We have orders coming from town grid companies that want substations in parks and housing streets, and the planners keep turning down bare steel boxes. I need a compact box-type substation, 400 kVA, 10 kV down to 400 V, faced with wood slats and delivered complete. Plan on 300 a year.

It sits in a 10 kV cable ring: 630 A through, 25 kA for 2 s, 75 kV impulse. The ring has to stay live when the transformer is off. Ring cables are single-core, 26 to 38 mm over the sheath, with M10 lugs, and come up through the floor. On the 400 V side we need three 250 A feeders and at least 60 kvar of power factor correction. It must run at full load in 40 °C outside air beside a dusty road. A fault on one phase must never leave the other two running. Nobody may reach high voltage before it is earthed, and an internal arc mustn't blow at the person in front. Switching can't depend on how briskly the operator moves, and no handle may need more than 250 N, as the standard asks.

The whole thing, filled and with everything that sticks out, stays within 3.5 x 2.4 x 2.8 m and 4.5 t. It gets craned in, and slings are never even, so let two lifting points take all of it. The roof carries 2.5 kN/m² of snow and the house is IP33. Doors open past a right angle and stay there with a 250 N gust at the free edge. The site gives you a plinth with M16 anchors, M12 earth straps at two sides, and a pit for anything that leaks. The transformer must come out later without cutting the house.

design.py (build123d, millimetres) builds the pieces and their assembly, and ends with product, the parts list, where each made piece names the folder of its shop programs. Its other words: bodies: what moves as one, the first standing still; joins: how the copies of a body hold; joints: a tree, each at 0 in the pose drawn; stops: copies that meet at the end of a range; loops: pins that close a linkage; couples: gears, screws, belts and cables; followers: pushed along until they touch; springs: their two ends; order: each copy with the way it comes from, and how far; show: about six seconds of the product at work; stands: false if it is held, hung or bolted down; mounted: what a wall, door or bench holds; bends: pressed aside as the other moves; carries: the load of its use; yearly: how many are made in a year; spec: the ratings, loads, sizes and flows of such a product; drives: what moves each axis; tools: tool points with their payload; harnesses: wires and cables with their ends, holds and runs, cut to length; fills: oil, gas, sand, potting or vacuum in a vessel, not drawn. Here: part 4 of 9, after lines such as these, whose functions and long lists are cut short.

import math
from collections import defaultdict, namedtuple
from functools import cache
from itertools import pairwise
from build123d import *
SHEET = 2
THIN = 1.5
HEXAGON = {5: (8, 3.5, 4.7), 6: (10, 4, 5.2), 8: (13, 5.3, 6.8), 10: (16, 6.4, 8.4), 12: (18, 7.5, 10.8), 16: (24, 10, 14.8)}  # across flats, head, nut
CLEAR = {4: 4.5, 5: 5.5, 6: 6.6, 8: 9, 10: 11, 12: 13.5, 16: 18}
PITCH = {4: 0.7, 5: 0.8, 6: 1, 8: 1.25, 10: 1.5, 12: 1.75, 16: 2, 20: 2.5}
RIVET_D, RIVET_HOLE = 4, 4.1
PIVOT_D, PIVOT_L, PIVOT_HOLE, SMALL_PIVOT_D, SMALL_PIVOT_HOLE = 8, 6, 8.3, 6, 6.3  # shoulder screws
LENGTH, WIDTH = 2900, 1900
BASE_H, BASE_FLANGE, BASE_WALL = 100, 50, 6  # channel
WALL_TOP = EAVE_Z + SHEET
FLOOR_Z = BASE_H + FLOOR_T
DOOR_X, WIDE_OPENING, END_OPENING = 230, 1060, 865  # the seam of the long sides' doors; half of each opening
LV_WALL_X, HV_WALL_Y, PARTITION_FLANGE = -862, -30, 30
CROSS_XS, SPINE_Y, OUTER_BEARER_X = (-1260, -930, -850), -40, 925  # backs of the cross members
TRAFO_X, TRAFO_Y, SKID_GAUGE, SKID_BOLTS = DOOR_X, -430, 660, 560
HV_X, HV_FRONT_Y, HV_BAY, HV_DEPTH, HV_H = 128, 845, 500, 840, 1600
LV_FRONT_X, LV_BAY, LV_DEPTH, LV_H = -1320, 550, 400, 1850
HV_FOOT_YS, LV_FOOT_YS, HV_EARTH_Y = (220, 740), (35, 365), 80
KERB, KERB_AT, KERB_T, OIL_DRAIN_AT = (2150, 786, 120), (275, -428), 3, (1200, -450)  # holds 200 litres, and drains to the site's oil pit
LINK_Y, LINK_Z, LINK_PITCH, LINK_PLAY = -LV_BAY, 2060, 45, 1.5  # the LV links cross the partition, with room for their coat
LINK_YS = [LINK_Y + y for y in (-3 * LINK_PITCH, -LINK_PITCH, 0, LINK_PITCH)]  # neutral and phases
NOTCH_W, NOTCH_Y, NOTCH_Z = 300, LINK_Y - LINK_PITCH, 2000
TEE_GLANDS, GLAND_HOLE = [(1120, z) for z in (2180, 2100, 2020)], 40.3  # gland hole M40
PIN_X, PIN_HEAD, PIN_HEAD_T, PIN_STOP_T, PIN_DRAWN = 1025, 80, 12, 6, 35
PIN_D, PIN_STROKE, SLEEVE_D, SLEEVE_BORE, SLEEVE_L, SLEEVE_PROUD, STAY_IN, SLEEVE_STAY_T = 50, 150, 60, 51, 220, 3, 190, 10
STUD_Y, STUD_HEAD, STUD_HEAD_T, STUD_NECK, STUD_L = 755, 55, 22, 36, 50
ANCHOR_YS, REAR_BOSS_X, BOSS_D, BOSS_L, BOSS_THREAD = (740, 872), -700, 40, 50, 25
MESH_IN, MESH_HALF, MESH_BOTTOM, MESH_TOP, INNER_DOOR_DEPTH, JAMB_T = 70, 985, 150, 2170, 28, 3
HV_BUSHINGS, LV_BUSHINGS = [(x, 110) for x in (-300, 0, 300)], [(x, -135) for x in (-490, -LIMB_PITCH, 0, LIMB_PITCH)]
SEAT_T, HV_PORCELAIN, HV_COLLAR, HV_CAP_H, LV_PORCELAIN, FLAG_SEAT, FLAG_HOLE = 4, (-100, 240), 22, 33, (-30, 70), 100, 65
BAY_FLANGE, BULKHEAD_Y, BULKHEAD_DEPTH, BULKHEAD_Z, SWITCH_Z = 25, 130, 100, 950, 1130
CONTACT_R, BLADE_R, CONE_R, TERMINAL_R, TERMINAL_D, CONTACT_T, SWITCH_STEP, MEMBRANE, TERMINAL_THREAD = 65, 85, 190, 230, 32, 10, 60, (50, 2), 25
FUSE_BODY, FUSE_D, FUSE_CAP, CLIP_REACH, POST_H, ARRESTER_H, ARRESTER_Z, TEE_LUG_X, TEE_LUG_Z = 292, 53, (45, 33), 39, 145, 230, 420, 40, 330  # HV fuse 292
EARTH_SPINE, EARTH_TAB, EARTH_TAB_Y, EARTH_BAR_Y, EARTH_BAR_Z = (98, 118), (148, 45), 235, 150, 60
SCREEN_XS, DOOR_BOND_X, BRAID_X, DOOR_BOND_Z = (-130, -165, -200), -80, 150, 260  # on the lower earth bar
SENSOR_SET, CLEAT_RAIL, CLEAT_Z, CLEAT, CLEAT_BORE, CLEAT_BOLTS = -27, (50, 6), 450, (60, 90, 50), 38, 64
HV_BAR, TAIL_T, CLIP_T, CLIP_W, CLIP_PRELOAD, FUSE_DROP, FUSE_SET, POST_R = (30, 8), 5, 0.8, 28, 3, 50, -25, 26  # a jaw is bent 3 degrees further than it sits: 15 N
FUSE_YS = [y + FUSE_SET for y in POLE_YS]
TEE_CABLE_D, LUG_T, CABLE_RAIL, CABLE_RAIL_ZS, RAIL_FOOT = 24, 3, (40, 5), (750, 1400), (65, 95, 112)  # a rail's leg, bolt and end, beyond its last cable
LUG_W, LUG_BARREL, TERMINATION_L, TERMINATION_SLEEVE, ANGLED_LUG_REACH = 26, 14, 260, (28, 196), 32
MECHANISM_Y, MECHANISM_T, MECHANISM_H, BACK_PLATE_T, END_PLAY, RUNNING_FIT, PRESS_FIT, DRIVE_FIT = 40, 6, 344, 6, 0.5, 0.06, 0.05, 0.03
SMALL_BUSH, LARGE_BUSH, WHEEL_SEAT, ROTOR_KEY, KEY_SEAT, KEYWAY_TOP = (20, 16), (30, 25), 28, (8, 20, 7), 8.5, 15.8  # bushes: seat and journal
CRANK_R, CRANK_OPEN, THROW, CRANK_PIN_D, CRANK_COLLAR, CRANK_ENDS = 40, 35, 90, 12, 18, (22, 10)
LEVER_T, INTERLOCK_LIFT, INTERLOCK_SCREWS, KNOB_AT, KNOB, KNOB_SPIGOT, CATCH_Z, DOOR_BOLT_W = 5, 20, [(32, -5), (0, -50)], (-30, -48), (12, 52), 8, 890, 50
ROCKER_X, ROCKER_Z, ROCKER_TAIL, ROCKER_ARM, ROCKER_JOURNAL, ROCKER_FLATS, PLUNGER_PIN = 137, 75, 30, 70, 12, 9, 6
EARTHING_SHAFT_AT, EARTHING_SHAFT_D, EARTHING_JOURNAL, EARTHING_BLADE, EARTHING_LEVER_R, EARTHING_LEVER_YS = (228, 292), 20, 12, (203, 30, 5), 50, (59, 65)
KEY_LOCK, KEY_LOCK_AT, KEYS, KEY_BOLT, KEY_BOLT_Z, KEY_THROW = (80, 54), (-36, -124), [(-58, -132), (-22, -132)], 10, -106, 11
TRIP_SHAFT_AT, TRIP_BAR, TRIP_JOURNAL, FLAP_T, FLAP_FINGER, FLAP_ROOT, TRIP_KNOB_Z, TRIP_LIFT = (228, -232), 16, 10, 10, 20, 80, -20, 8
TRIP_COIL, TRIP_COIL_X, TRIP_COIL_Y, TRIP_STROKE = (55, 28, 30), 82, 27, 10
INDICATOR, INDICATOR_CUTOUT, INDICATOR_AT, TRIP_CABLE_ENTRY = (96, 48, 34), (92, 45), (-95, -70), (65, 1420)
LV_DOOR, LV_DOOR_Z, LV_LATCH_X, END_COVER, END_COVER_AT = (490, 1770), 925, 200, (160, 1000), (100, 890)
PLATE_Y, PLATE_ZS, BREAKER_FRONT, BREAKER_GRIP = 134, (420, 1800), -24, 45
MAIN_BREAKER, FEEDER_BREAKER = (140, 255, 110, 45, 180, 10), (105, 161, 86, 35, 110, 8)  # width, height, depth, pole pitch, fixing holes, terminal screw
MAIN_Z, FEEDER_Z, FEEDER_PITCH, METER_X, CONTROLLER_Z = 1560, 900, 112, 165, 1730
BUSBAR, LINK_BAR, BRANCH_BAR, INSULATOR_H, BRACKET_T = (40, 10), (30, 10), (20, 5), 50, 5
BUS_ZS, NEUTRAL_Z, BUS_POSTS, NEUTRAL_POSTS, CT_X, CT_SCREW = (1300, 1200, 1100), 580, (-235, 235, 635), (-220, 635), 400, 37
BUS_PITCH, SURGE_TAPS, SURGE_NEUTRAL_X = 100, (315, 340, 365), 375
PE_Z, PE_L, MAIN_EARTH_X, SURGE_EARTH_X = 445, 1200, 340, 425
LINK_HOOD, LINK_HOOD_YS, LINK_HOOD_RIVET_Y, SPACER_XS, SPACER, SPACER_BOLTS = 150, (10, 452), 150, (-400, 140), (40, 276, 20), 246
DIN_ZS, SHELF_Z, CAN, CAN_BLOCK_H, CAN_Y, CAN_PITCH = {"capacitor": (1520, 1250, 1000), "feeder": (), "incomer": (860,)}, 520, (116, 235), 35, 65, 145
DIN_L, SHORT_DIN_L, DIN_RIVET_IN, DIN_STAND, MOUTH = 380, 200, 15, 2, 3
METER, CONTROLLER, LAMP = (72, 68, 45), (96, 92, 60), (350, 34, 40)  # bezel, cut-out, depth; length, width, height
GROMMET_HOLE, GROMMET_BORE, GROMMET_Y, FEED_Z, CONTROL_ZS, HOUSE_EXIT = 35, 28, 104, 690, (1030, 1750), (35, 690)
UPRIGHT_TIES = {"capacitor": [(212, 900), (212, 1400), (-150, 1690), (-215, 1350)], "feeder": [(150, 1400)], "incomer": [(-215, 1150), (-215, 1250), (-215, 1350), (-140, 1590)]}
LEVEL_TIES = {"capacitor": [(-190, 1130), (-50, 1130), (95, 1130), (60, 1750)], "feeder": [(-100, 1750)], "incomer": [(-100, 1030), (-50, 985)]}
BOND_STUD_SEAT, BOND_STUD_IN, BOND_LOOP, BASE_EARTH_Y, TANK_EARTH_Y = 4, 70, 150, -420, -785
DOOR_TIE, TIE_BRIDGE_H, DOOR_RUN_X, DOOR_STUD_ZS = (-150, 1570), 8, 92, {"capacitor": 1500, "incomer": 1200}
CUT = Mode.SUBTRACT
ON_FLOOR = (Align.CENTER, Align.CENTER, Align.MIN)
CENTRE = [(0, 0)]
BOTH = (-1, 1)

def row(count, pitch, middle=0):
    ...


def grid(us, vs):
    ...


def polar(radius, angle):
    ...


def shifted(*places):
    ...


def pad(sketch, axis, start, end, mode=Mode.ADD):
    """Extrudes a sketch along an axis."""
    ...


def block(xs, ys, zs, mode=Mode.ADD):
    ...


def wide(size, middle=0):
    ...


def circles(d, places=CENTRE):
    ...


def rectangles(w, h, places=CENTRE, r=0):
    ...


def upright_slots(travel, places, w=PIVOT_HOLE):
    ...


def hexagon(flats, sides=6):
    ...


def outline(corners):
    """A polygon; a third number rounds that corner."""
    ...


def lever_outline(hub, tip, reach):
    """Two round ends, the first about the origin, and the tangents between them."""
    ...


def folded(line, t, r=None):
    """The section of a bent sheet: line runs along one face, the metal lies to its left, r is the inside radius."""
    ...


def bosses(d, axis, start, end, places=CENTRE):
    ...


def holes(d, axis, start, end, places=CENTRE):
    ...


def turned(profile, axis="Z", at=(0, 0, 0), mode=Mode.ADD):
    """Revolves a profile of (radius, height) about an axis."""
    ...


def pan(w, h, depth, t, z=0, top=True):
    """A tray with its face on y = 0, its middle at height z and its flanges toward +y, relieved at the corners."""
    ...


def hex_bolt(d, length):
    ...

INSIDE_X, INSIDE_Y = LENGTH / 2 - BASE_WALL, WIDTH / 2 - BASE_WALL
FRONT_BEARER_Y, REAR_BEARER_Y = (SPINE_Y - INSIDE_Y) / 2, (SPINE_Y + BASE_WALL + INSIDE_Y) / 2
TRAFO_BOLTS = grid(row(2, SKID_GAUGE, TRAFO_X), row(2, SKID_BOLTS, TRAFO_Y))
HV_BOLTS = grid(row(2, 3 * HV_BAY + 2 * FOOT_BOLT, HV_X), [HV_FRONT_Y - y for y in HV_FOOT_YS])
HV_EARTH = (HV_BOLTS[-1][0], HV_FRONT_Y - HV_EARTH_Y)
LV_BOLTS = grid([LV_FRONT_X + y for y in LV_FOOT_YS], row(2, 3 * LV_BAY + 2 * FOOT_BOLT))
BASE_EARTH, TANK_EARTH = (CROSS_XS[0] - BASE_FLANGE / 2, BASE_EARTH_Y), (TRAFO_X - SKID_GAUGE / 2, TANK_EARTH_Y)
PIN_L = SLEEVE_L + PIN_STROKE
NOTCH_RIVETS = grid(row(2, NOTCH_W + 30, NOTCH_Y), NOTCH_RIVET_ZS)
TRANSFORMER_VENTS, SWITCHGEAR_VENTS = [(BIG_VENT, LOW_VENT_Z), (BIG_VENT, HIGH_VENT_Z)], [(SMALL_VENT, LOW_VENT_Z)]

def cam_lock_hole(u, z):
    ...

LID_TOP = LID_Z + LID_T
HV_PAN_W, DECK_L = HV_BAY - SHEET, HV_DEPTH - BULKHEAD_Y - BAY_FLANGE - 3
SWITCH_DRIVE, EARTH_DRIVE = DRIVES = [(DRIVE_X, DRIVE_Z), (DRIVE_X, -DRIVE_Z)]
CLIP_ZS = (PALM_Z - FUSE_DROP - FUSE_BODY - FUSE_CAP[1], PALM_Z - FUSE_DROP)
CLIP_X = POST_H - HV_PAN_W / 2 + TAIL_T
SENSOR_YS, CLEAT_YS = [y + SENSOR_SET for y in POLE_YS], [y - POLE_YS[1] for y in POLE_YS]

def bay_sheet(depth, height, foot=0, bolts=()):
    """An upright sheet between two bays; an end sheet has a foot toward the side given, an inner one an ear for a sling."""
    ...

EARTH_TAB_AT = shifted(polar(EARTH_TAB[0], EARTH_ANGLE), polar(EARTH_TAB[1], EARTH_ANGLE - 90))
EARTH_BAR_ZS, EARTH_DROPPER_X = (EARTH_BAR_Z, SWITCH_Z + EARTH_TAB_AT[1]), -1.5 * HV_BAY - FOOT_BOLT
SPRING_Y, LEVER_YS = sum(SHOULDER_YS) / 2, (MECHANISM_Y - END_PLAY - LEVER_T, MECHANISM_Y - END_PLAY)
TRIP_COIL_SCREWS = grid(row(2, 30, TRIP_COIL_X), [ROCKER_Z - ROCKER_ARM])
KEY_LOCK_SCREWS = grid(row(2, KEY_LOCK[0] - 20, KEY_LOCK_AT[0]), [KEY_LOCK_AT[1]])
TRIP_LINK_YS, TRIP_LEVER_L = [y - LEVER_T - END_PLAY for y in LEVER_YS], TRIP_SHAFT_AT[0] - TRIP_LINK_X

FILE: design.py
def make_trip_lever():
    half = [(15, 15, 6), (-15, 15, 6), (-TRIP_LEVER_L - 9, 9, 6)]
    with BuildPart() as lever:
        pad(outline(half + [(x, -z, r) for x, z, r in half[::-1]]), "Y", *LEVER_YS)
        pad(rectangles(TRIP_BAR + 0.1, TRIP_BAR + 0.1), "Y", *LEVER_YS, CUT)
        holes(5, "Y", *LEVER_YS, [(-TRIP_LEVER_L, 0)])
    return lever.part


FLAP_SCREWS = grid([0], [y + v for y, v in grid(FUSE_YS, wide(FLAP_FINGER))])


def make_trip_shaft():
    with BuildPart() as shaft:
        pad(rectangles(TRIP_BAR, TRIP_BAR), "Y", THIN + END_PLAY, HV_DEPTH - THIN - END_PLAY)
        bosses(TRIP_JOURNAL, "Y", -2, HV_DEPTH + 2)
        holes(5, "Z", *wide(TRIP_BAR), FLAP_SCREWS)
    return shaft.part


def make_striker_flap():
    tip, root, side = CLIP_X + CLIP_REACH - TRIP_SHAFT_AT[0] - 12, -30, FLAP_FINGER / 2
    edge = [p for y in FUSE_YS for p in ((root, y - FLAP_ROOT / 2, 8), (tip + 100, y - side), (tip, y - side, 6), (tip, y + side, 6), (tip + 100, y + side), (root, y + FLAP_ROOT / 2, 8))]
    with BuildPart() as comb:
        pad(outline([(TRIP_BAR / 2, edge[0][1]), *edge, (TRIP_BAR / 2, edge[-1][1])]), "Z", -TRIP_BAR / 2 - FLAP_T, -TRIP_BAR / 2)
        holes(CLEAR[5], "Z", -TRIP_BAR / 2 - FLAP_T, 0, FLAP_SCREWS)
    return comb.part


def make_trip_coil():
    length, depth, h = TRIP_COIL
    with BuildPart() as case:
        pad(rectangles(depth, h, [(MECHANISM_Y - depth / 2, 0)], 2), "X", *wide(length, TRIP_COIL_X))
        holes(10.1, "X", TRIP_COIL_X - 10, TRIP_COIL_X + length / 2, [(TRIP_COIL_Y, 0)])
        holes(6, "Y", MECHANISM_Y - 7, MECHANISM_Y, [(x, 0) for x, _ in TRIP_COIL_SCREWS])
    return case.part


def make_trip_plunger():
    with BuildPart() as rod:
        bosses(10, "X", TRIP_COIL_X - 10, ROCKER_X + PLUNGER_PIN, [(TRIP_COIL_Y, 0)])
        bosses(PLUNGER_PIN, "Y", TRIP_COIL_Y, LEVER_YS[1], [(ROCKER_X, 0)])
    return rod.part


def make_live_line_indicator():
    (w, h, depth), (hole_w, hole_h) = INDICATOR, INDICATOR_CUTOUT
    with BuildPart() as case:
        pad(rectangles(w, h, r=3), "Z", 0, depth)
        pad(rectangles(hole_w - 0.4, hole_h - 0.4), "Z", -16, 0)
        bosses(10, "Z", depth, depth + 2, grid(row(3, 26), [8]))  # lamps
        holes(4, "Z", depth - 12, depth, grid(row(3, 26), [-10]))  # test sockets
        for side in BOTH:  # clips behind the frame
            pad(outline([(side * (hole_w / 2 - 1), -MECHANISM_T), (side * (hole_w / 2 + 0.6), -MECHANISM_T), (side * (hole_w / 2 - 1), -14)]), "Y", -10, 10)
    return case.part


# The mesh doors' two keys are trapped here until the bolt is thrown into the tee's lifted interlock bar, with the tee earthed.

KEY_BOLT_YS = (LEVER_YS[0] - 1, LEVER_YS[1] - 1)


def make_key_interlock():
    (w, h), (x, _) = KEY_LOCK, KEY_LOCK_AT
    with BuildPart() as case:
        pad(rectangles(w, h, [KEY_LOCK_AT], 3), "Y", 8, MECHANISM_Y)
        bosses(22, "Y", -3, 8, KEYS)
        for u, z in KEYS:
            pad(rectangles(20, 20, [(-12, z)], 6), "X", *wide(2.5, u))
        block((x, x + w / 2), wide(LEVER_T + 0.2, sum(KEY_BOLT_YS) / 2), wide(KEY_BOLT + 0.2, KEY_BOLT_Z), CUT)
        holes(6, "Y", MECHANISM_Y - 7, MECHANISM_Y, KEY_LOCK_SCREWS)
    return case.part


def make_key_bolt():
    with BuildPart() as bolt:
        block((KEY_LOCK_AT[0], KEY_LOCK_AT[0] + KEY_LOCK[0] / 2), KEY_BOLT_YS, wide(KEY_BOLT, KEY_BOLT_Z))
    return bolt.part


# The tee's earth crank also swings three blades, through a rod, into clips under the fuses, so that both ends of each fuse are earthed.

EARTHING_ROD_YS = (EARTHING_LEVER_YS[0] - END_PLAY - LEVER_T, EARTHING_LEVER_YS[0] - END_PLAY)
EARTHING_CRANKS = (polar(EARTHING_LEVER_R, -THROW / 2), polar(EARTHING_LEVER_R, 180 + THROW / 2))
EARTHING_ROD_ENDS = (shifted(EARTH_DRIVE, (0, SWITCH_Z), EARTHING_CRANKS[0]), shifted(EARTHING_SHAFT_AT, EARTHING_CRANKS[1]))


def earthing_lever(shaft, tip):
    with BuildPart() as lever:
        pad(lever_outline(shaft / 2 + 6, 10, tip), "Y", *EARTHING_LEVER_YS)
        holes(shaft + 0.1, "Y", *EARTHING_LEVER_YS)
        holes(6, "Y", *EARTHING_LEVER_YS, [tip])
    return lever.part


def make_upper_earthing_lever():
    return earthing_lever(WHEEL_SEAT - 0.1, EARTHING_CRANKS[0])


def make_lower_earthing_lever():
    return earthing_lever(EARTHING_SHAFT_D, EARTHING_CRANKS[1])


def make_earthing_rod():
    length = math.dist(*EARTHING_ROD_ENDS)
    with BuildPart() as rod:
        pad(upright_slots(length, [(0, length / 2)], 20), "Y", *EARTHING_ROD_YS)
        holes(PIVOT_HOLE, "Y", *EARTHING_ROD_YS, grid([0], (0, length)))
    return rod.part


def make_earthing_shaft():
    with BuildPart() as shaft:
        bosses(EARTHING_SHAFT_D, "Y", THIN + END_PLAY, HV_DEPTH - THIN - END_PLAY)
        bosses(EARTHING_JOURNAL, "Y", -2, HV_DEPTH + 2)
    return shaft.part


def make_earthing_blade():
    length, w, t = EARTHING_BLADE
    with BuildPart() as blade:
        pad(upright_slots(length - w / 2, [(0, (w / 2 - length) / 2)], w), "Y", *wide(t))
        holes(EARTHING_SHAFT_D + 0.1, "Y", *wide(t))
    return blade.part


def make_earthing_clip():
    waist, depth = EARTHING_BLADE[2] / 2 - 0.8, TEE_LUG_Z - LUG_T - EARTHING_SHAFT_AT[1]
    jaw = [(-9, -depth - 12), (-waist, -depth), (-12, -16), (-12, -CLIP_T)]
    with BuildPart() as clip:  # drawn free; the blade bends each jaw by 0.8, for 8 N
        pad(folded(jaw + [(-y, z) for y, z in jaw[::-1]], CLIP_T, 2), "X", *wide(LUG_W))
        holes(CLEAR[10], "Z", -CLIP_T, 0)
    return clip.part


# Busbars, earth bars and fuses

def make_hv_busbar():
    with BuildPart() as bar:
        pad(rectangles(2 * HV_BAY + HV_BAR[0], HV_BAR[0], r=12), "Z", 0, HV_BAR[1])
        holes(CLEAR[10], "Z", 0, HV_BAR[1], grid(row(3, HV_BAY), [0]))
    return bar.part


EARTH_TAB_XS = [x + EARTH_TAB_AT[0] for x in row(3, HV_BAY)]
EARTH_BAR_TAPS = grid([x + u for x, u in grid(row(3, HV_BAY), (*SCREEN_XS, DOOR_BOND_X))] + [BRAID_X - HV_BAY], [0])


def make_upper_hv_earth_bar():  # 240 mm2 bear 25 kA for 2 s
    return flat_bar(HV_BAR, (EARTH_DROPPER_X - 15, EARTH_TAB_XS[-1] + 15), (CLEAR[10], grid([EARTH_DROPPER_X, *EARTH_TAB_XS], [0])))


def make_lower_hv_earth_bar():  # takes each cable's screen, and at its free end the site's earth
    return flat_bar(HV_BAR, wide(30 - 2 * EARTH_DROPPER_X), (CLEAR[10], grid(wide(2 * EARTH_DROPPER_X), [0])), (10, EARTH_BAR_TAPS))


def make_hv_earth_dropper():
    (w, t), back = HV_BAR, EARTH_BAR_Y + 2 * HV_BAR[1]
    with BuildPart() as bar:
        pad(folded([(HV_EARTH_Y - 15, SHEET), (back, SHEET), (back, EARTH_BAR_ZS[1] + 15)], t, 10), "X", *wide(w))
        holes(CLEAR[10], "Z", SHEET, SHEET + t, [(0, HV_EARTH_Y)])
        holes(10, "Y", back - t, back, grid([0], EARTH_BAR_ZS))
    return bar.part


def make_fuse_head():
    y, edges = CONTACT_T / 2 + TAIL_T, wide(30, FUSE_SET)
    with BuildPart() as link:
        pad(folded([(15, y), (CLIP_X - TAIL_T, y), (CLIP_X - TAIL_T, edges[0])], TAIL_T), "Z", *wide(30))
        pad(outline([(edges[0], 0), *((v, -FUSE_DROP - 15, 6) for v in edges), (edges[1], 0)]), "X", CLIP_X - TAIL_T, CLIP_X)
        holes(CLEAR[10], "Y", 0, y)
        holes(CLEAR[10], "X", CLIP_X - TAIL_T, CLIP_X, [(FUSE_SET, -FUSE_DROP)])
    return link.part


def make_fuse_tail():
    step, lug = ARRESTER_Z + 55, TEE_LUG_X + HV_PAN_W / 2
    with BuildPart() as link:
        pad(folded([(POST_H, CLIP_ZS[0] + 15), (POST_H, step), (ARRESTER_H, step), (ARRESTER_H, TEE_LUG_Z), (lug + 15, TEE_LUG_Z)], TAIL_T), "Y", *wide(30))
        holes(CLEAR[10], "X", POST_H, ARRESTER_H + TAIL_T, grid([0], (CLIP_ZS[0], ARRESTER_Z)))
        holes(CLEAR[10], "Z", TEE_LUG_Z, TEE_LUG_Z + TAIL_T, [(lug, 0)])
    return link.part


def termination(start, y):
    """The lug's barrel and the shedded sleeve over the stress cone, along z."""
    (d, length), barrel = TERMINATION_SLEEVE, LUG_BARREL / 2
    sheds = [p for z in row(3, 30, TERMINATION_L - length + 60) for p in ((d / 2, z - 5), (25, z - 1), (25, z + 1), (d / 2, z + 5))]
    turned([(0, start), (barrel, start), (barrel, TERMINATION_L - length), (d / 2, TERMINATION_L - length + 10), *sheds, (d / 2, TERMINATION_L), (0, TERMINATION_L)], at=(0, y, 0))


def make_straight_termination():
    with BuildPart() as end:  # about the hole in its palm
        pad(upright_slots(12, [(0, 6)], LUG_W), "Y", 0, LUG_T)
        termination(18, LUG_BARREL / 2)
        holes(10.5, "Y", 0, LUG_T)  # lug M10
    return end.part


def make_angled_termination():
    with BuildPart() as end:
        pad(upright_slots(ANGLED_LUG_REACH, [(0, ANGLED_LUG_REACH / 2)], LUG_W), "Z", 0, LUG_T)
        termination(0, ANGLED_LUG_REACH)
        holes(13, "Z", 0, LUG_T)  # lug M12
    return end.part


def make_fuse_clip():
    crest = (FUSE_CAP[0] / 2 - 0.3) / math.cos(math.radians(30))
    waist = crest - 13 * math.tan(math.radians(30))
    jaw = [(CLIP_REACH + 22, -24), (CLIP_REACH + 13, -waist), (CLIP_REACH, -crest), (CLIP_REACH - 13, -waist), (CLIP_T, -waist)]
    with BuildPart() as clip:  # HV clips 292
        pad(folded(jaw + [(x, -y) for x, y in jaw[::-1]], CLIP_T, 2), "Z", *wide(CLIP_W))
        holes(CLEAR[10], "X", 0, CLIP_T)
    return clip.part


def make_hv_fuse():
    half = [(FUSE_D / 2, FUSE_BODY / 2), (FUSE_CAP[0] / 2, FUSE_BODY / 2), (FUSE_CAP[0] / 2, FUSE_BODY / 2 + FUSE_CAP[1]), (0, FUSE_BODY / 2 + FUSE_CAP[1])]
    with BuildPart() as fuse:
        turned(half + [(r, -z) for r, z in half[::-1]])
        pad(circles(12) - circles(10), "Z", half[-1][1] - 2, half[-1][1], CUT)  # the striker comes out 30 mm
    return fuse.part


def shedded_post(height, core, shed, count):
    sheds = [p for z in row(count, (height - 40) / count, height / 2) for p in ((core, z - 7), (shed, z - 2), (shed, z + 2), (core, z + 7))]
    with BuildPart() as post:
        turned([(0, 20), (5, 20), (5, 0), (core, 0), *sheds, (core, height), (5, height), (5, height - 20), (0, height - 20)])
    return post.part


def cable_rail(section, reach, lanes, pitch, d, foot_hole=None):
    """A bar bent to a hat, with a pair of holes for each cable's strap or cleat."""
    (w, t), (leg, bolt, end) = section, (lanes[-1] + v for v in RAIL_FOOT)
    half = [(-t, end), (-t, leg), (-reach, leg)]
    with BuildPart() as rail:
        pad(folded(half + [(x, -y) for x, y in half[::-1]], t, 2 * t), "Z", *wide(w))
        holes(d, "X", -reach, t - reach, [(y + u, 0) for y, u in grid(lanes, wide(pitch))])
        if foot_hole:
            holes(foot_hole, "X", -t, 0, grid(wide(2 * bolt), [0]))
    return rail.part


def make_cable_rail():
    return cable_rail(CABLE_RAIL, LENGTH / 2 - SHEET - TEE_GLANDS[0][0] - TEE_CABLE_D / 2, CLEAT_YS, TEE_CABLE_D, 10)


TEE_DROP_Y = TRAFO_Y + HV_BUSHINGS[0][1] + ANGLED_LUG_REACH


def make_partition_rail():
    return cable_rail(CABLE_RAIL, HV_WALL_Y - TEE_DROP_Y - TEE_CABLE_D / 2, [x for x, _ in HV_BUSHINGS], TEE_CABLE_D, 10, 6)


CLEAT_REACH = (HV_PAN_W - CLEAT[0]) / 2


def make_cleat_rail():
    return cable_rail(CLEAT_RAIL, CLEAT_REACH, CLEAT_YS, CLEAT_BOLTS, 8, CLEAR[10])


def make_cable_cleat():
    h, w, length = CLEAT
    with BuildPart() as cleat:  # two halves and their bolts
        pad(outline([(-w / 2, 0), (w / 2, 0), (w / 2, h, 5), (-w / 2, h, 5)]), "X", *wide(length))
        holes(CLEAT_BORE, "X", *wide(length), [(0, h / 2)])
        block(wide(length), wide(w), wide(4, h / 2), CUT)
        with Locations(*((0, y, h) for y in wide(CLEAT_BOLTS))):
            add(hex_bolt(8, h + 10))
    return cleat.part


def make_cable_gland():
    with BuildPart() as gland:  # gland M40
        turned([(0, -14), (20, -14), (20, 0), (23, 0), (23, 36, 8), (0, 36)])
        pad(hexagon(50), "Z", 0, 8)
        holes(TEE_CABLE_D + 0.2, "Z", -14, 36)
    return gland.part


def make_gland_nut():
    with BuildPart() as nut:
        pad(hexagon(50), "Z", 0, 7)
        holes(40, "Z", 0, 7)
    return nut.part


# LV bays

LV_PAN_W, BUS_Y, PE_Y = LV_BAY - SHEET, PLATE_Y - INSULATOR_H - BUSBAR[1], PLATE_Y - LINK_BAR[1]
FEEDER_XS, NEUTRAL_X = row(4, FEEDER_PITCH), -LINK_YS[0]
NEUTRAL_LAP_Z = MAIN_Z + 130
LV_WAYS = dict(zip(("capacitor", "feeder", "incomer"), row(3, LV_BAY)))
HOOD_RIVETS = grid(row(2, NOTCH_W + 34), [LINK_HOOD_RIVET_Y])

def breaker_pads(size):
    """Terminal screws along y, and the pads' height over the back."""
    return 0.445 * size[1], 0.3 * size[2] + 4


def breaker_fixings(size, xs):
    """Four for the main breaker, two across the corners for a feeder."""
    corners = grid(row(2, size[3]), row(2, size[4]))
    return [(x + u, z) for x in xs for u, z in (corners if size == MAIN_BREAKER else corners[::3])]


def pad_y(size):
    return BREAKER_FRONT + size[2] - breaker_pads(size)[1]


def make_lv_end_sheet():
    return bay_sheet(LV_DEPTH, LV_H, 1, LV_FOOT_YS)


END_COVER_SCREWS = grid(row(2, END_COVER[0] - 24, END_COVER_AT[0]), row(2, END_COVER[1] - 24, END_COVER_AT[1]))


def bar_windows():
    for h, z in ((320, BUS_ZS[1]), (100, NEUTRAL_Z)):
        pad(rectangles(90, h, [(BUS_Y + BUSBAR[1] / 2, z)], 10), "X", *wide(SHEET), CUT)
    pad(rectangles(20, 40, [(PLATE_Y - LINK_BAR[1] / 2, PE_Z)], 3), "X", *wide(SHEET), CUT)


def make_lv_entry_sheet():
    with BuildPart() as sheet:  # the bars slide in through it once the frame is welded and coated
        add(make_lv_end_sheet())
        bar_windows()
        holes(3.7, "X", *wide(SHEET), END_COVER_SCREWS)
    return sheet.part


def make_lv_end_cover():
    with BuildPart() as cover:
        pad(rectangles(*END_COVER, [END_COVER_AT], 5), "X", 0, THIN)
        holes(5.2, "X", 0, THIN, END_COVER_SCREWS)
    return cover.part


def make_lv_inner_sheet():
    with BuildPart() as sheet:
        add(bay_sheet(LV_DEPTH, LV_H))
        bar_windows()
        holes(GROMMET_HOLE, "X", *wide(SHEET), grid([GROMMET_Y], (FEED_Z, *CONTROL_ZS)))
    return sheet.part


def make_lv_bay_front():
    with BuildPart() as front:
        pan(LV_PAN_W, LV_H, BAY_FLANGE, SHEET, z=LV_H / 2)
        pad(rectangles(LV_DOOR[0] - 30, LV_DOOR[1] - 30, [(0, LV_DOOR_Z)], 5), "Y", 0, SHEET, CUT)
    return front.part


@cache
def make_lv_bay_top():
    with BuildPart() as top:
        pan(LV_PAN_W, LV_DEPTH - BAY_FLANGE - 1, BAY_FLANGE, SHEET, z=(LV_DEPTH + BAY_FLANGE + 1) / 2)
        pad(rectangles(5, 100, grid(row(16, 25), [280])), "Y", 0, SHEET, CUT)
    return top.part


def make_lv_incomer_top():
    with BuildPart() as top:
        add(make_lv_bay_top())
        block(wide(260, -NOTCH_Y - LV_BAY), (0, BAY_FLANGE), (0, 90), CUT)
        holes(RIVET_HOLE, "Y", 0, SHEET, [(u - NOTCH_Y - LV_BAY, y) for u, y in HOOD_RIVETS])
    return top.part


SUPPORT_BOLTS, NEUTRAL_BOLTS = grid(BUS_POSTS, row(2, BUS_PITCH, BUS_ZS[1])), grid(NEUTRAL_POSTS, [NEUTRAL_Z])
PE_FIXINGS = row(2, 2 * LV_BAY)
PE_TAPS = grid([*PE_FIXINGS, *FEEDER_XS, MAIN_EARTH_X, SURGE_EARTH_X], [0])


def din_rivets(length, middle=0):
    return row(2, length - 2 * DIN_RIVET_IN, middle)


def mounting_plate(way, grommets=()):
    bolts = [(x - LV_WAYS[way], z) for x, z in SUPPORT_BOLTS + NEUTRAL_BOLTS + [(x, PE_Z) for x, _ in PE_TAPS]]
    with BuildPart() as plate:
        pan(LV_PAN_W, PLATE_ZS[1] - PLATE_ZS[0], BAY_FLANGE, SHEET, z=sum(PLATE_ZS) / 2)
        for d, places in ((CLEAR[10], [(x, z) for x, z in bolts if abs(x) < LV_BAY / 2]), (RIVET_HOLE, grid(din_rivets(DIN_L), DIN_ZS[way])), (GROMMET_HOLE, grommets)):
            if places:
                holes(d, "Y", 0, SHEET, places)
        for side in BOTH:  # bridges for cable ties
            pad(rectangles(3, 8, [(x + 5 * side, z) for x, z in UPRIGHT_TIES[way]]), "Y", 0, SHEET, CUT)
            pad(rectangles(8, 3, [(x, z + 5 * side) for x, z in LEVEL_TIES[way]]), "Y", 0, SHEET, CUT)
    return plate.part


def make_incomer_plate():
    return mounting_plate("incomer", [HOUSE_EXIT])


def make_feeder_plate():
    return mounting_plate("feeder")


def make_capacitor_plate():
    return mounting_plate("capacitor")


def make_link_hood():
    (front, back), r = LINK_HOOD_YS, 2 * THIN
    half, relief = [(NOTCH_W / 2 + 28, THIN), (NOTCH_W / 2, THIN), (NOTCH_W / 2, LINK_HOOD)], r + THIN + 0.5
    with BuildPart() as hood:
        pad(folded(half + [(-x, z) for x, z in half[::-1]], THIN, r), "Y", front + relief, back)
        pad(folded([(back, LINK_HOOD), (front, LINK_HOOD), (front, 1)], THIN, r), "X", *wide(NOTCH_W - 2 * relief))
        holes(RIVET_HOLE, "Z", 0, THIN, HOOD_RIVETS)
    return hood.part


def breaker_bracket(size, xs):
    y, z = BREAKER_FRONT + size[2], size[4] / 2 + 20
    half = [(PLATE_Y - BRACKET_T, z + 28), (PLATE_Y - BRACKET_T, z), (y, z)]
    with BuildPart() as hat:
        pad(folded(half + [(v, -w) for v, w in half[::-1]], BRACKET_T), "X", *wide(2 * xs[-1] + size[0]))
        holes(5, "Y", y, y + BRACKET_T, breaker_fixings(size, xs))
    return hat.part


def bracket_threads(size, xs):
    return tapped(5, "Y", BREAKER_FRONT + size[2], BREAKER_FRONT + size[2] + BRACKET_T, breaker_fixings(size, xs))


def make_main_bracket():
    return breaker_bracket(MAIN_BREAKER, [0])


def make_feeder_bracket():
    return breaker_bracket(FEEDER_BREAKER, FEEDER_XS)


def lv_door(*windows):
    with BuildPart() as door:
        pan(*LV_DOOR, INNER_DOOR_DEPTH, SHEET, z=LV_DOOR_Z)
        cam_lock_hole(LV_LATCH_X, LV_LATCH_Z)
        for w, h, places in windows:
            pad(rectangles(w, h, places), "Y", 0, SHEET, CUT)
    return door.part


METERS, LV_LATCH_Z = grid([METER_X], row(4, -130, 1405)), 720


def make_incomer_door():
    return lv_door((68, 68, METERS), (70, 90, [(0, MAIN_Z)]))  # cutout 68


def make_feeder_door():
    return lv_door((50, 60, grid(FEEDER_XS, [FEEDER_Z])))


def make_capacitor_door():
    return lv_door((92, 92, [(0, CONTROLLER_Z)]), (5, 100, grid(row(14, 25), [250])))  # cutout 92


def make_tie_bridge():
    half = [(0, 45), (0, 22), (TIE_BRIDGE_H - THIN, 12)]
    with BuildPart() as hat:
        pad(folded(half + [(y, -z) for y, z in half[::-1]], THIN), "X", *wide(12))
    return hat.part


# Breakers and other bought units

def breaker_case(size):
    w, h, d, pitch, _, screw = size
    with BuildPart() as case:
        Box(w, h, d, align=ON_FLOOR)
        pad(rectangles(0.7 * pitch, 0.22 * h, grid(row(3, pitch), row(2, h))), "Z", 0.3 * d, d, CUT)
        holes(5.4, "Z", 0, d, breaker_fixings(size, [0]))
        holes(10.5, "Z", BREAKER_GRIP, d, breaker_fixings(size, [0]))
        holes(screw + 1, "Z", 0.3 * d - 14, 0.3 * d, breaker_terminals(size))
        pad(rectangles(pitch / 2, h / 10), "Z", d, d + 22)
    return case.part


def breaker_terminals(size):
    return grid(row(3, size[3]), row(2, 2 * breaker_pads(size)[0]))


def breaker_lugs(size):
    top = breaker_pads(size)[1]
    with BuildPart() as lugs:
        pad(rectangles(0.66 * size[3], 0.11 * size[1], breaker_terminals(size)), "Z", top - 4, top)
        holes(size[5], "Z", top - 4, top, breaker_terminals(size))
    return lugs.part


def make_feeder_breaker_pads():
    reach, top = breaker_pads(FEEDER_BREAKER)
    with BuildPart() as lugs:  # with the screws for the outgoing cables
        add(breaker_lugs(FEEDER_BREAKER))
        with Locations(*((x, -reach, top + LUG_T) for x in row(3, FEEDER_BREAKER[3]))):
            add(hex_bolt(FEEDER_BREAKER[5], 16))
    return lugs.part


def lug_threads(size):
    return tapped(size[5], "Z", breaker_pads(size)[1], breaker_pads(size)[1] - 4, breaker_terminals(size))


def make_busbar_insulator():
    with BuildPart() as post:
        bosses(40, "Z", 0, INSULATOR_H)
        pad(hexagon(46.2, 8), "Z", *wide(20, INSULATOR_H / 2))
        for z in (0, INSULATOR_H):
            holes(10, "Z", *wide(35, z))
    return post.part


def make_busbar_support():
    with BuildPart() as support:
        pad(rectangles(30, 2 * BUS_PITCH + 70, r=6), "Z", 0, INSULATOR_H)
        pad(rectangles(30, 8, grid([0], [side * y for side in BOTH for y in row(3, 16, BUS_PITCH / 2)])), "Z", INSULATOR_H - 12, INSULATOR_H, CUT)
        holes(10, "Z", 0, 17.5, grid([0], row(2, BUS_PITCH)))
        holes(10, "Z", INSULATOR_H - 17.5, INSULATOR_H, grid([0], row(3, BUS_PITCH)))
    return support.part


def make_current_transformer():
    with BuildPart() as case:
        block(wide(70), wide(89, 8), (0, 30))
        block(wide(BUSBAR[0] + 0.5), wide(BUSBAR[1] + 0.5), (0, 30), CUT)
        holes(32.4, "Z", 0, 30)
        block(wide(30), (10, 20), (30, 44))  # lug for the screw that grips the bar
        holes(5, "Y", 10, 20, [(0, CT_SCREW)])
    return case.part


def panel_meter(bezel, cutout, depth):
    with BuildPart() as meter:
        Box(bezel, bezel, 6, align=ON_FLOOR)
        pad(rectangles(bezel - 10, bezel - 10), "Z", 5, 6, CUT)
        pad(rectangles(cutout - 0.6, cutout - 0.6), "Z", -depth, 0)
        for side in BOTH:  # clips behind the door
            pad(outline([(side * (cutout / 2 - 1), -SHEET), (side * (cutout / 2 + 0.6), -SHEET), (side * (cutout / 2 - 1), -14)]), "Y", -10, 10)
    return meter.part


def din_rail(length):
    half = [(-17.5, 6.5), (-13.5, 6.5), (-13.5, 0)]
    with BuildPart() as rail:  # DIN rail 35 x 7.5
        pad(folded(half + [(-y, z) for y, z in half[::-1]], 1, 0.8), "X", *wide(length))
        holes(RIVET_HOLE, "Z", 0, 1, grid(din_rivets(length), [0]))
    return rail.part


def rail_device(size, lever=False):
    ways, shoulder, front = row(size.ways, size.pitch), size.shoulder + 5.5, size.depth + 5.5
    with BuildPart() as case:  # DIN foot
        Box(size.w, size.h, shoulder, align=ON_FLOOR)
        Box(size.w, size.nose, front, align=ON_FLOOR)
        block(wide(size.w), wide(32), (0, 5.5), CUT)
        block(wide(size.w), wide(35.2), (4.3, 5.5), CUT)
        for side in BOTH:
            pad(rectangles(0.75 * size.pitch, 0.75 * size.pitch, grid(ways, size.tiers)), "Y", *wide(2 * MOUTH, side * size.h / 2), CUT)
        holes(0.5 * size.pitch, "Z", shoulder - 2, shoulder, grid(ways, row(2, (size.h + size.nose) / 2)))
        if lever:
            block(wide(size.w - 8), (2, 9), (front, front + 8))
    return case.part


def make_room_lamp():
    length, w, h = LAMP
    with BuildPart() as lamp:
        pad(outline([(-w / 2, 0), (w / 2, 0), (w / 2, h, w / 2 - 1), (-w / 2, h, w / 2 - 1)]), "X", *wide(length))
        bosses(14, "Z", h / 2, h + 4, [(length / 2 - 25, 0)])  # motion sensor
    return lamp.part


def make_wire_grommet():
    r, rim = GROMMET_HOLE / 2, GROMMET_HOLE / 2 + 3
    with BuildPart() as grommet:
        turned([(GROMMET_BORE / 2, 3, 1.5), (rim, 3, 1.5), (rim, 0), (r, 0), (r, -SHEET), (r + 1, -SHEET), (r - 1, -SHEET - 3), (GROMMET_BORE / 2, -SHEET - 3, 1.5)])
    return grommet.part


def make_bond_stud():
    nut = BOND_STUD_SEAT + 1
    with BuildPart() as stud:  # the lug lies between its collar and its nut
        turned([(0, 0), (9, 0), (9, BOND_STUD_SEAT), (3, BOND_STUD_SEAT), (3, nut), (7, nut), (5, nut + 1.5), (3, nut + 1.5), (3, 14), (0, 14)])
        pad(hexagon(HEXAGON[6][0]), "Z", nut, nut + 6)
    return stud.part


def make_capacitor():
    with BuildPart() as can:
        turned([(0, -16), (6, -16), (6, 0), (CAN[0] / 2, 0, 4), (CAN[0] / 2, CAN[1], 4), (0, CAN[1])])
        pad(rectangles(60, 36, r=3), "Z", CAN[1], CAN[1] + CAN_BLOCK_H)
    return can.part


def make_capacitor_shelf():
    with BuildPart() as shelf:
        pad(folded([(PLATE_Y, -50), (PLATE_Y, 0), (CAN_Y - 40, 0)], 3), "X", *wide(3 * CAN_PITCH))
        holes(CLEAR[12], "Z", -3, 0, grid(row(3, CAN_PITCH), [CAN_Y]))
    return shelf.part


# Bars

def bus_taps(phase):
    """Tapped M10 for the main breaker's dropper, and M8 for a branch to each feeder and for the surge protector."""
    return [(LV_BAY - (phase - 1) * MAIN_BREAKER[3], 0)], grid([x - (phase - 1) * FEEDER_BREAKER[3] for x in FEEDER_XS] + [SURGE_TAPS[phase]], [0])


def bus_threads(phase):
    return tapped(10, "Y", 0, BUSBAR[1], bus_taps(phase)[0]) + tapped(8, "Y", 0, BUSBAR[1], bus_taps(phase)[1])


def flat_bar(section, xs, *drillings):
    with BuildPart() as bar:
        block(xs, (0, section[1]), wide(section[0]))
        for d, places in drillings:
            holes(d, "Y", 0, section[1], places)
    return bar.part


def busbar(phase):
    return flat_bar(BUSBAR, (BUS_POSTS[0] - 20, BUS_POSTS[-1] + 20), (CLEAR[10], grid(BUS_POSTS, [0])), *zip((10, 8), bus_taps(phase)))


def make_busbar_l1():
    return busbar(0)


def make_busbar_l2():
    return busbar(1)


def make_busbar_l3():
    return busbar(2)


NEUTRAL_TAPS = grid((FEEDER_XS[0], SURGE_NEUTRAL_X, NEUTRAL_X), [0])


def make_neutral_bar():
    return flat_bar(BUSBAR, (NEUTRAL_POSTS[0] - 20, NEUTRAL_X + 20), (CLEAR[10], grid([*NEUTRAL_POSTS, *FEEDER_XS[1:]], [0])), (10, NEUTRAL_TAPS))


def make_earth_bar():
    return flat_bar(LINK_BAR, wide(PE_L), (10, PE_TAPS))


def make_earth_link():
    y, foot = PLATE_Y - LINK_BAR[1] - BUS_Y, PE_Z - NEUTRAL_Z
    with BuildPart() as bar:  # the one place where the neutral is earthed
        pad(folded([(y, foot - 15), (y, (foot - y) / 2), (0, (foot + y) / 2), (0, 15)], LINK_BAR[1], 12), "X", *wide(LINK_BAR[0]))
        holes(CLEAR[10], "Y", -LINK_BAR[1], y, grid([0], (0, foot)))
    return bar.part


def make_neutral_dropper():
    return flat_bar(LINK_BAR, (-15, NEUTRAL_LAP_Z - NEUTRAL_Z + 15), (CLEAR[10], CENTRE), (10, [(NEUTRAL_LAP_Z - NEUTRAL_Z, 0)]))


def dropper(phase):
    top, y = MAIN_Z - breaker_pads(MAIN_BREAKER)[0] - BUS_ZS[phase], pad_y(MAIN_BREAKER) - BUS_Y
    with BuildPart() as bar:
        pad(folded([(0, -20), (0, 32), (y, 72), (y, top + 12)], LINK_BAR[1], 12), "X", *wide(LINK_BAR[0]))
        holes(CLEAR[10], "Y", y - LINK_BAR[1], 0, grid([0], (0, top)))
    return bar.part


def make_dropper_l1():
    return dropper(0)


def make_dropper_l2():
    return dropper(1)


def make_dropper_l3():
    return dropper(2)


def branch(phase):
    foot, y = FEEDER_Z + breaker_pads(FEEDER_BREAKER)[0] - BUS_ZS[phase], pad_y(FEEDER_BREAKER) - BUS_Y
    with BuildPart() as bar:
        pad(folded([(y, foot - 8), (y, -70), (0, -28), (0, 15)], BRANCH_BAR[1]), "X", *wide(BRANCH_BAR[0]))
        holes(CLEAR[8], "Y", y - BRANCH_BAR[1], 0, grid([0], (0, foot)))
    return bar.part


def make_branch_l1():
    return branch(0)


def make_branch_l2():
    return branch(1)


def make_branch_l3():
    return branch(2)


FLAG_Z = FLOOR_Z + LID_TOP + SEAT_T + FLAG_SEAT + FLAG_HOLE
FLAGS = [(TRAFO_X + x - 6, TRAFO_Y + y) for x, y in LV_BUSHINGS]
LINK_ENDS = [(LV_FRONT_X + BUS_Y - LINK_BAR[1], FLOOR_Z + NEUTRAL_LAP_Z)] + 3 * [(LV_FRONT_X + pad_y(MAIN_BREAKER), FLOOR_Z + MAIN_Z + breaker_pads(MAIN_BREAKER)[0])]


def link(k):
    """From a bushing's flag up, across the partition and down; the origin lies on its top face at the partition."""
    (w, t), (x0, y0), (x1, z1) = LINK_BAR, FLAGS[k], LINK_ENDS[k]
    x0, x1, y0, z0, z1 = x0 - LV_WALL_X, x1 - LV_WALL_X, y0 - LINK_YS[k], FLAG_Z - LINK_Z, z1 - LINK_Z
    riser = [(0, -60), (0, -120), (y0, -420), (y0, z0 - 15)] if y0 else [(0, -60), (0, z0 - 15)]
    with BuildPart() as bar:
        pad(folded([(x0, -60), (x0, 0), (x1 - t, 0), (x1 - t, z1 - 12)], t, 12), "Y", *wide(w))
        pad(folded([(y - w / 2, z) for y, z in riser], w, 2 * w), "X", x0 - t, x0)
        holes(CLEAR[10], "X", x0 - t, x0, [(y0, z0)])
        holes(CLEAR[10], "X", x1 - t, x1, [(0, z1)])
    return bar.part


def make_link_n():
    return link(0)


def make_link_l1():
    return link(1)


def make_link_l2():
    return link(2)


def make_link_l3():
    return link(3)


def link_barrier(low, high):
    with BuildPart() as plate:
        block((0, 3), wide(NOTCH_W + 60, NOTCH_Y), (low, high))
        pad(rectangles(*(size + LINK_PLAY for size in LINK_BAR), grid(LINK_YS, [LINK_Z + (LINK_PLAY - LINK_BAR[1]) / 2])), "X", 0, 3, CUT)
        holes(RIVET_HOLE, "X", 0, 3, NOTCH_RIVETS)
    return plate.part


def make_lower_link_barrier():
    return link_barrier(NOTCH_Z - 20, LINK_Z - LINK_BAR[1])


def make_upper_link_barrier():
    return link_barrier(LINK_Z - LINK_BAR[1], WALL_TOP - 1)


SPACER_GROOVE = LINK_BAR[1] / 2 - 0.2


def link_cleat(bolt_hole):
    w, length, t = SPACER
    with BuildPart() as cleat:  # spacer and cap hold the links apart against 3.5 kN a metre in a short circuit
        block(wide(w), wide(length), (-t, 0))
        pad(rectangles(w, LINK_BAR[0] + LINK_PLAY, [(0, y - NOTCH_Y) for y in LINK_YS]), "Z", -SPACER_GROOVE, 0, CUT)
        holes(bolt_hole, "Z", -t, 0, grid([0], row(2, SPACER_BOLTS)))
    return cleat.part


def make_link_spacer():
    return link_cleat(8)


def make_link_spacer_cap():
    return link_cleat(CLEAR[8])


# Where each copy goes, what holds it and how it moves, in the order of assembly.

UP, DOWN, LEFT, RIGHT, OUT, IN = (0, 0, 1), (0, 0, -1), (-1, 0, 0), (1, 0, 0), (0, -1, 0), (0, 1, 0)
FACING = {UP: (0, 0, 0), DOWN: (180, 0, 0), LEFT: (0, -90, 0), RIGHT: (0, 90, 0), OUT: (90, 0, 0), IN: (-90, 0, 0)}
HERE = Location()
PLACES, BODIES = defaultdict(list), defaultdict(list, frame=[])
JOINS, JOINTS, STOPS, LOOPS, COUPLES, FOLLOWERS, SPRINGS, BENDS, HARNESSES = [], [], [], [], [], [], [], [], []


def at(x=0, y=0, z=0, facing=UP, turn=0):
    """A place whose own z points the way given, turned about it."""
    return Location((x, y, z), FACING[facing]) * Rot(0, 0, turn)


def join(kind, first, *others):
    JOINS.extend([first, other, kind] for other in others)


class Unit:
    """A sub-assembly with its own frame and its steps. Seen from its front, x is to the right and y leads in."""

    def __init__(self, name, frame=HERE, body="frame", steps=None):
        self.name, self.frame, self.body, self.steps = name, frame, body, [] if steps is None else steps

    def moved(self, place=HERE, body=None):
        return Unit(self.name, self.frame * place, body or self.body, self.steps)

    def aside(self, name, place=HERE, body=None):
        return Unit(name, self.frame * place, body or self.body)

    def point(self, *xyz):
        return [round(v, 3) for v in (self.frame * Pos(*xyz)).position]

    def way(self, xyz):
        return [round(v, 6) for v in (self.frame * Pos(*xyz)).position - self.frame.position]

    def copy(self, piece, place=HERE, body=None):
        PLACES[piece].append(self.frame * place)
        name = f"{piece}-{len(PLACES[piece])}"
        BODIES[body or self.body].append(name)
        return name

    def step(self, names, way, travel, **words):
        """way: where it comes from, or a list of moves outward."""
        how = {"path": [self.way(m) for m in way]} if isinstance(way, list) else {"from": self.way(way), "travel": travel}
        self.steps.append({"put": names, **how, **words})

    def put(self, piece, places=HERE, way=UP, travel=60, **joins):
        """One step: a copy at each place, each with the joins given, such as weld=[copies]."""
        names = [self.copy(piece, place) for place in (places if isinstance(places, list) else [places])]
        self.step(names, way, travel)
        for name, (kind, others) in grid(names, joins.items()):
            join(kind, name, *([others] if isinstance(others, str) else others))
        return names if isinstance(places, list) else names[0]

    def screws(self, piece, points, way, travel=40, **joins):
        return self.put(piece, [at(*point, way) for point in points], way, travel, **joins)

    def rivets(self, piece, points, way, *layers):
        """Each layer is the copy that all of them go through, or one copy for each."""
        for k, rivet in enumerate(self.screws(piece, points, way)):
            join("stake", rivet, *(layer if isinstance(layer, str) else layer[k] for layer in layers))

    def fit(self, unit, way=UP, travel=300, **words):
        self.steps.append({"group": unit.name, "steps": unit.steps})
        self.step(["@" + unit.name], way, travel, **words)

    def joint(self, name, kind, point, axis, span=None, stops=(), **words):
        """A joint on this unit's body, which moves the body of the same name."""
        JOINTS.append({"name": name, "type": kind, "on": self.body, "moves": name, "at": self.point(*point), "axis": self.way(axis), **({"range": list(span)} if span else {}), **words})
        STOPS.extend({"joint": name, "at": end, "between": list(pair)} for end, pair in zip(span or (), stops) if pair)

    def terminals(self, on, ways, point, out, pitch, along=RIGHT, by="ferrule"):
        """A row of wire ends; a dash stands for a way that stays free."""
        ways = ways.split()
        pins = {way: Vector(point) + Vector(along) * u for way, u in zip(ways, row(len(ways), pitch)) if way != "-"}
        middle = sum(pins.values(), Vector()) / len(pins)
        return {"on": on, "by": by, "at": self.point(*middle), "out": self.way(out), "row": self.way(along), "pins": {way: self.point(*p) for way, p in pins.items()}}

    def lug(self, on, d, point, out, axis):
        return {"on": on, "by": f"ring M{d}", "at": self.point(*point), "out": self.way(Vector(out).normalized()), "row": self.way(axis)}

    def clip(self, on, point, along):
        """A self-adhesive cable clip."""
        return {"by": "glue", "on": on, "at": self.point(*point), "along": self.way(along)}


def copies(piece, shape):
    return [place * shape for place in PLACES[piece]]


def newest(piece):
    return f"{piece}-{len(PLACES[piece])}"


def thread(d, start, end, male=False, pitch=None):
    return {"male": male, "d": d, "pitch": pitch or PITCH[d], "from": list(start), "to": list(end)}


def tapped(d, axis, start, end, places=CENTRE, male=False, pitch=None):
    k = "XYZ".index(axis)
    return [thread(d, (*p[:k], start, *p[k:]), (*p[:k], end, *p[k:]), male, pitch) for p in places]


def made(folder, material, finish, **words):
    return {"folder": folder, "material": material, "finish": finish, **words}


def bought(name, material, finish, grams, **words):
    return {"bought": name, "material": material, "finish": finish, "grams": grams, **words}


def sprung_bolt(d, length, grams):
    return bought(f"hexagon bolt M{d} x {length} with captive conical washer, 8.8", "bolt steel 23MnB4", ZINC, grams, threads=tapped(d, "Z", 0, -length, male=True))


GREEN, BLACK, GREY, RED, PALE, ZINC = "#17423f paint", "#1b1a1c paint", "#7d868a paint", "#7e2420 paint", "#c9c9c6 paint", "zinc steel"
PINE, EPOXY_COAT = "#d9a441 varnished pine", "black plastic"
S235, S355, DC01, DX51, ALUMINIUM, COPPER = "mild steel S235", "structural steel S355", "steel DC01", "galvanised steel DX51D", "aluminium 5052-H32", "copper ETP"


SIDES = {"transformer": at(DOOR_X, -WIDTH / 2), "LV": at(-LENGTH / 2, turn=-90), "HV": at(DOOR_X, WIDTH / 2, turn=180)}
OPENINGS = {"transformer": WIDE_OPENING, "LV": END_OPENING, "HV": WIDE_OPENING}
VENTS = {"transformer": TRANSFORMER_VENTS, "LV": SWITCHGEAR_VENTS, "HV": SWITCHGEAR_VENTS}
FAR_END = at(LENGTH / 2, turn=90)
HAND = {1: HERE, -1: Rot(0, 180, 0)}  # a piece for the right side serves the left upside down
BONDS, STUD_LUGS, GEAR = [], {}, {}


def weld_stud(unit, on, point, way, out):
    """An earthing stud, and the lug that goes under its nut."""
    stud, = unit.screws("Bond stud", [point], way, weld=on)
    return unit.lug(stud, 6, Vector(point) + Vector(way) * BOND_STUD_SEAT, out, way)


def fit_base(station):
    base = station.aside("base")
    cross = base.put("Cross channel", [at(x) for x in CROSS_XS[2:]])
    spine = base.put("Spine channel", at((INSIDE_X + CROSS_XS[2]) / 2, SPINE_Y, turn=-90), UP, 120, weld=cross)
    front = base.put("Front bearer", [at(x, FRONT_BEARER_Y) for x in row(2, SKID_GAUGE, TRAFO_X + BASE_FLANGE / 2) + [OUTER_BEARER_X]], OUT, weld=spine)
    rear = base.put("Rear bearer", [at(x + BASE_FLANGE / 2, REAR_BEARER_Y) for x, _ in HV_BOLTS[::2]], IN, weld=spine)
    near = base.put("Long channel", at(0, -WIDTH / 2, turn=-90), OUT, weld=cross + front)
    cross = base.put("Cross channel", [at(x) for x in CROSS_XS[:2]], IN, weld=near) + cross
    short = base.put("Short sleeve stay", [at(-PIN_X, j * (WIDTH / 2 - STAY_IN), BASE_H / 2) for j in BOTH], IN, WIDTH, weld=cross[:2])
    long = [base.put("Long sleeve stay", at(PIN_X, j * (WIDTH / 2 - STAY_IN), BASE_H / 2), RIGHT, weld=bearers[-1]) for j, bearers in zip(BOTH, (front, rear))]
    far = base.put("Long channel", at(0, WIDTH / 2, turn=90), IN, weld=cross + rear)
    ends = [base.put("End channel", at(side * LENGTH / 2, turn=90 - 90 * side), (side, 0, 0), weld=[near, far]) for side in BOTH]
    join("weld", ends[1], spine, *long)
    for side, end in zip(BOTH, ends):
        base.screws("Lashing stud", [(side * LENGTH / 2, -side * STUD_Y, BASE_H / 2)], (side, 0, 0), weld=end)
    base.screws("Earth boss", [(REAR_BOSS_X, WIDTH / 2, BASE_H / 2)], IN, weld=far)
    base.screws("Earth boss", [(LENGTH / 2, 0, BASE_H / 2)], RIGHT, weld=ends[1])
    for d, places, bearers in ((16, TRAFO_BOLTS, front), (10, [TANK_EARTH], front), (10, HV_BOLTS, rear), (10, [HV_EARTH], rear[1:]), (10, LV_BOLTS, cross), (10, [BASE_EARTH], cross)):
        for k, (x, y) in enumerate(places):
            base.put(f"Weld nut M{d}", at(x, y, BASE_H - BASE_WALL, DOWN), [(0, 0, -20), (-40, 0, 0), (0, 0, -100)], weld=bearers[k // 2])
    pins = []
    for (i, hand), (j, face) in grid(zip(BOTH, ("left", "right")), list(zip(BOTH, ("front", "rear")))):
        x, way = i * PIN_X, (0, j, 0)
        seats = [(near, far)[j > 0], (short, long)[i > 0][j > 0]]
        sleeve = base.put("Pin sleeve", at(x, j * (WIDTH / 2 + SLEEVE_PROUD - SLEEVE_L), BASE_H / 2, way), way, SLEEVE_L + 20, weld=seats)
        pins.append((f"{face} {hand} lifting pin", x, j, sleeve, PIN_DRAWN * (i < 0 and j < 0)))
    for name, x, j, sleeve, drawn in pins:
        slider, y = base.moved(body=name), WIDTH / 2 + SLEEVE_PROUD + drawn
        pin, = slider.screws("Lifting pin", [(x, j * y, BASE_H / 2)], (0, j, 0), PIN_L + 20)
        stop, = slider.screws("Pin stop", [(x, j * (y - PIN_L), BASE_H / 2)], (0, -j, 0))
        slider.screws("Bolt M12x20", [(x, j * (y - PIN_L - PIN_STOP_T), BASE_H / 2)], (0, -j, 0))
        base.joint(name, "slide", (x, j * WIDTH / 2, BASE_H / 2), (0, j, 0), (-drawn, PIN_STROKE - drawn), [(pin, sleeve), (stop, sleeve)])
    tray = base.put("Transformer floor", at(z=BASE_H), weld=[near, spine, cross[2], ends[1], *front[:2]])  # seal-welded round its bolts, which go in with sealant
    join("weld", *(base.put("Oil kerb", at(*KERB_AT, FLOOR_Z, turn=turn), UP, KERB[2] + 20, weld=tray) for turn in (0, 180)))
    base.screws("Oil spigot", [(*OIL_DRAIN_AT, BASE_H)], DOWN, BASE_H + 20, weld=tray)
    base.put("HV floor", at(z=BASE_H), weld=[far, spine, cross[2], ends[1]])
    deck = base.put("LV floor", at(z=BASE_H), weld=[near, far, cross[2], ends[0]])
    base.put("Anchor packing", [at(BASE_EARTH[0], y, FLOOR_Z) for y in wide(2 * ANCHOR_YS[0])], weld=deck)
    station.fit(base)
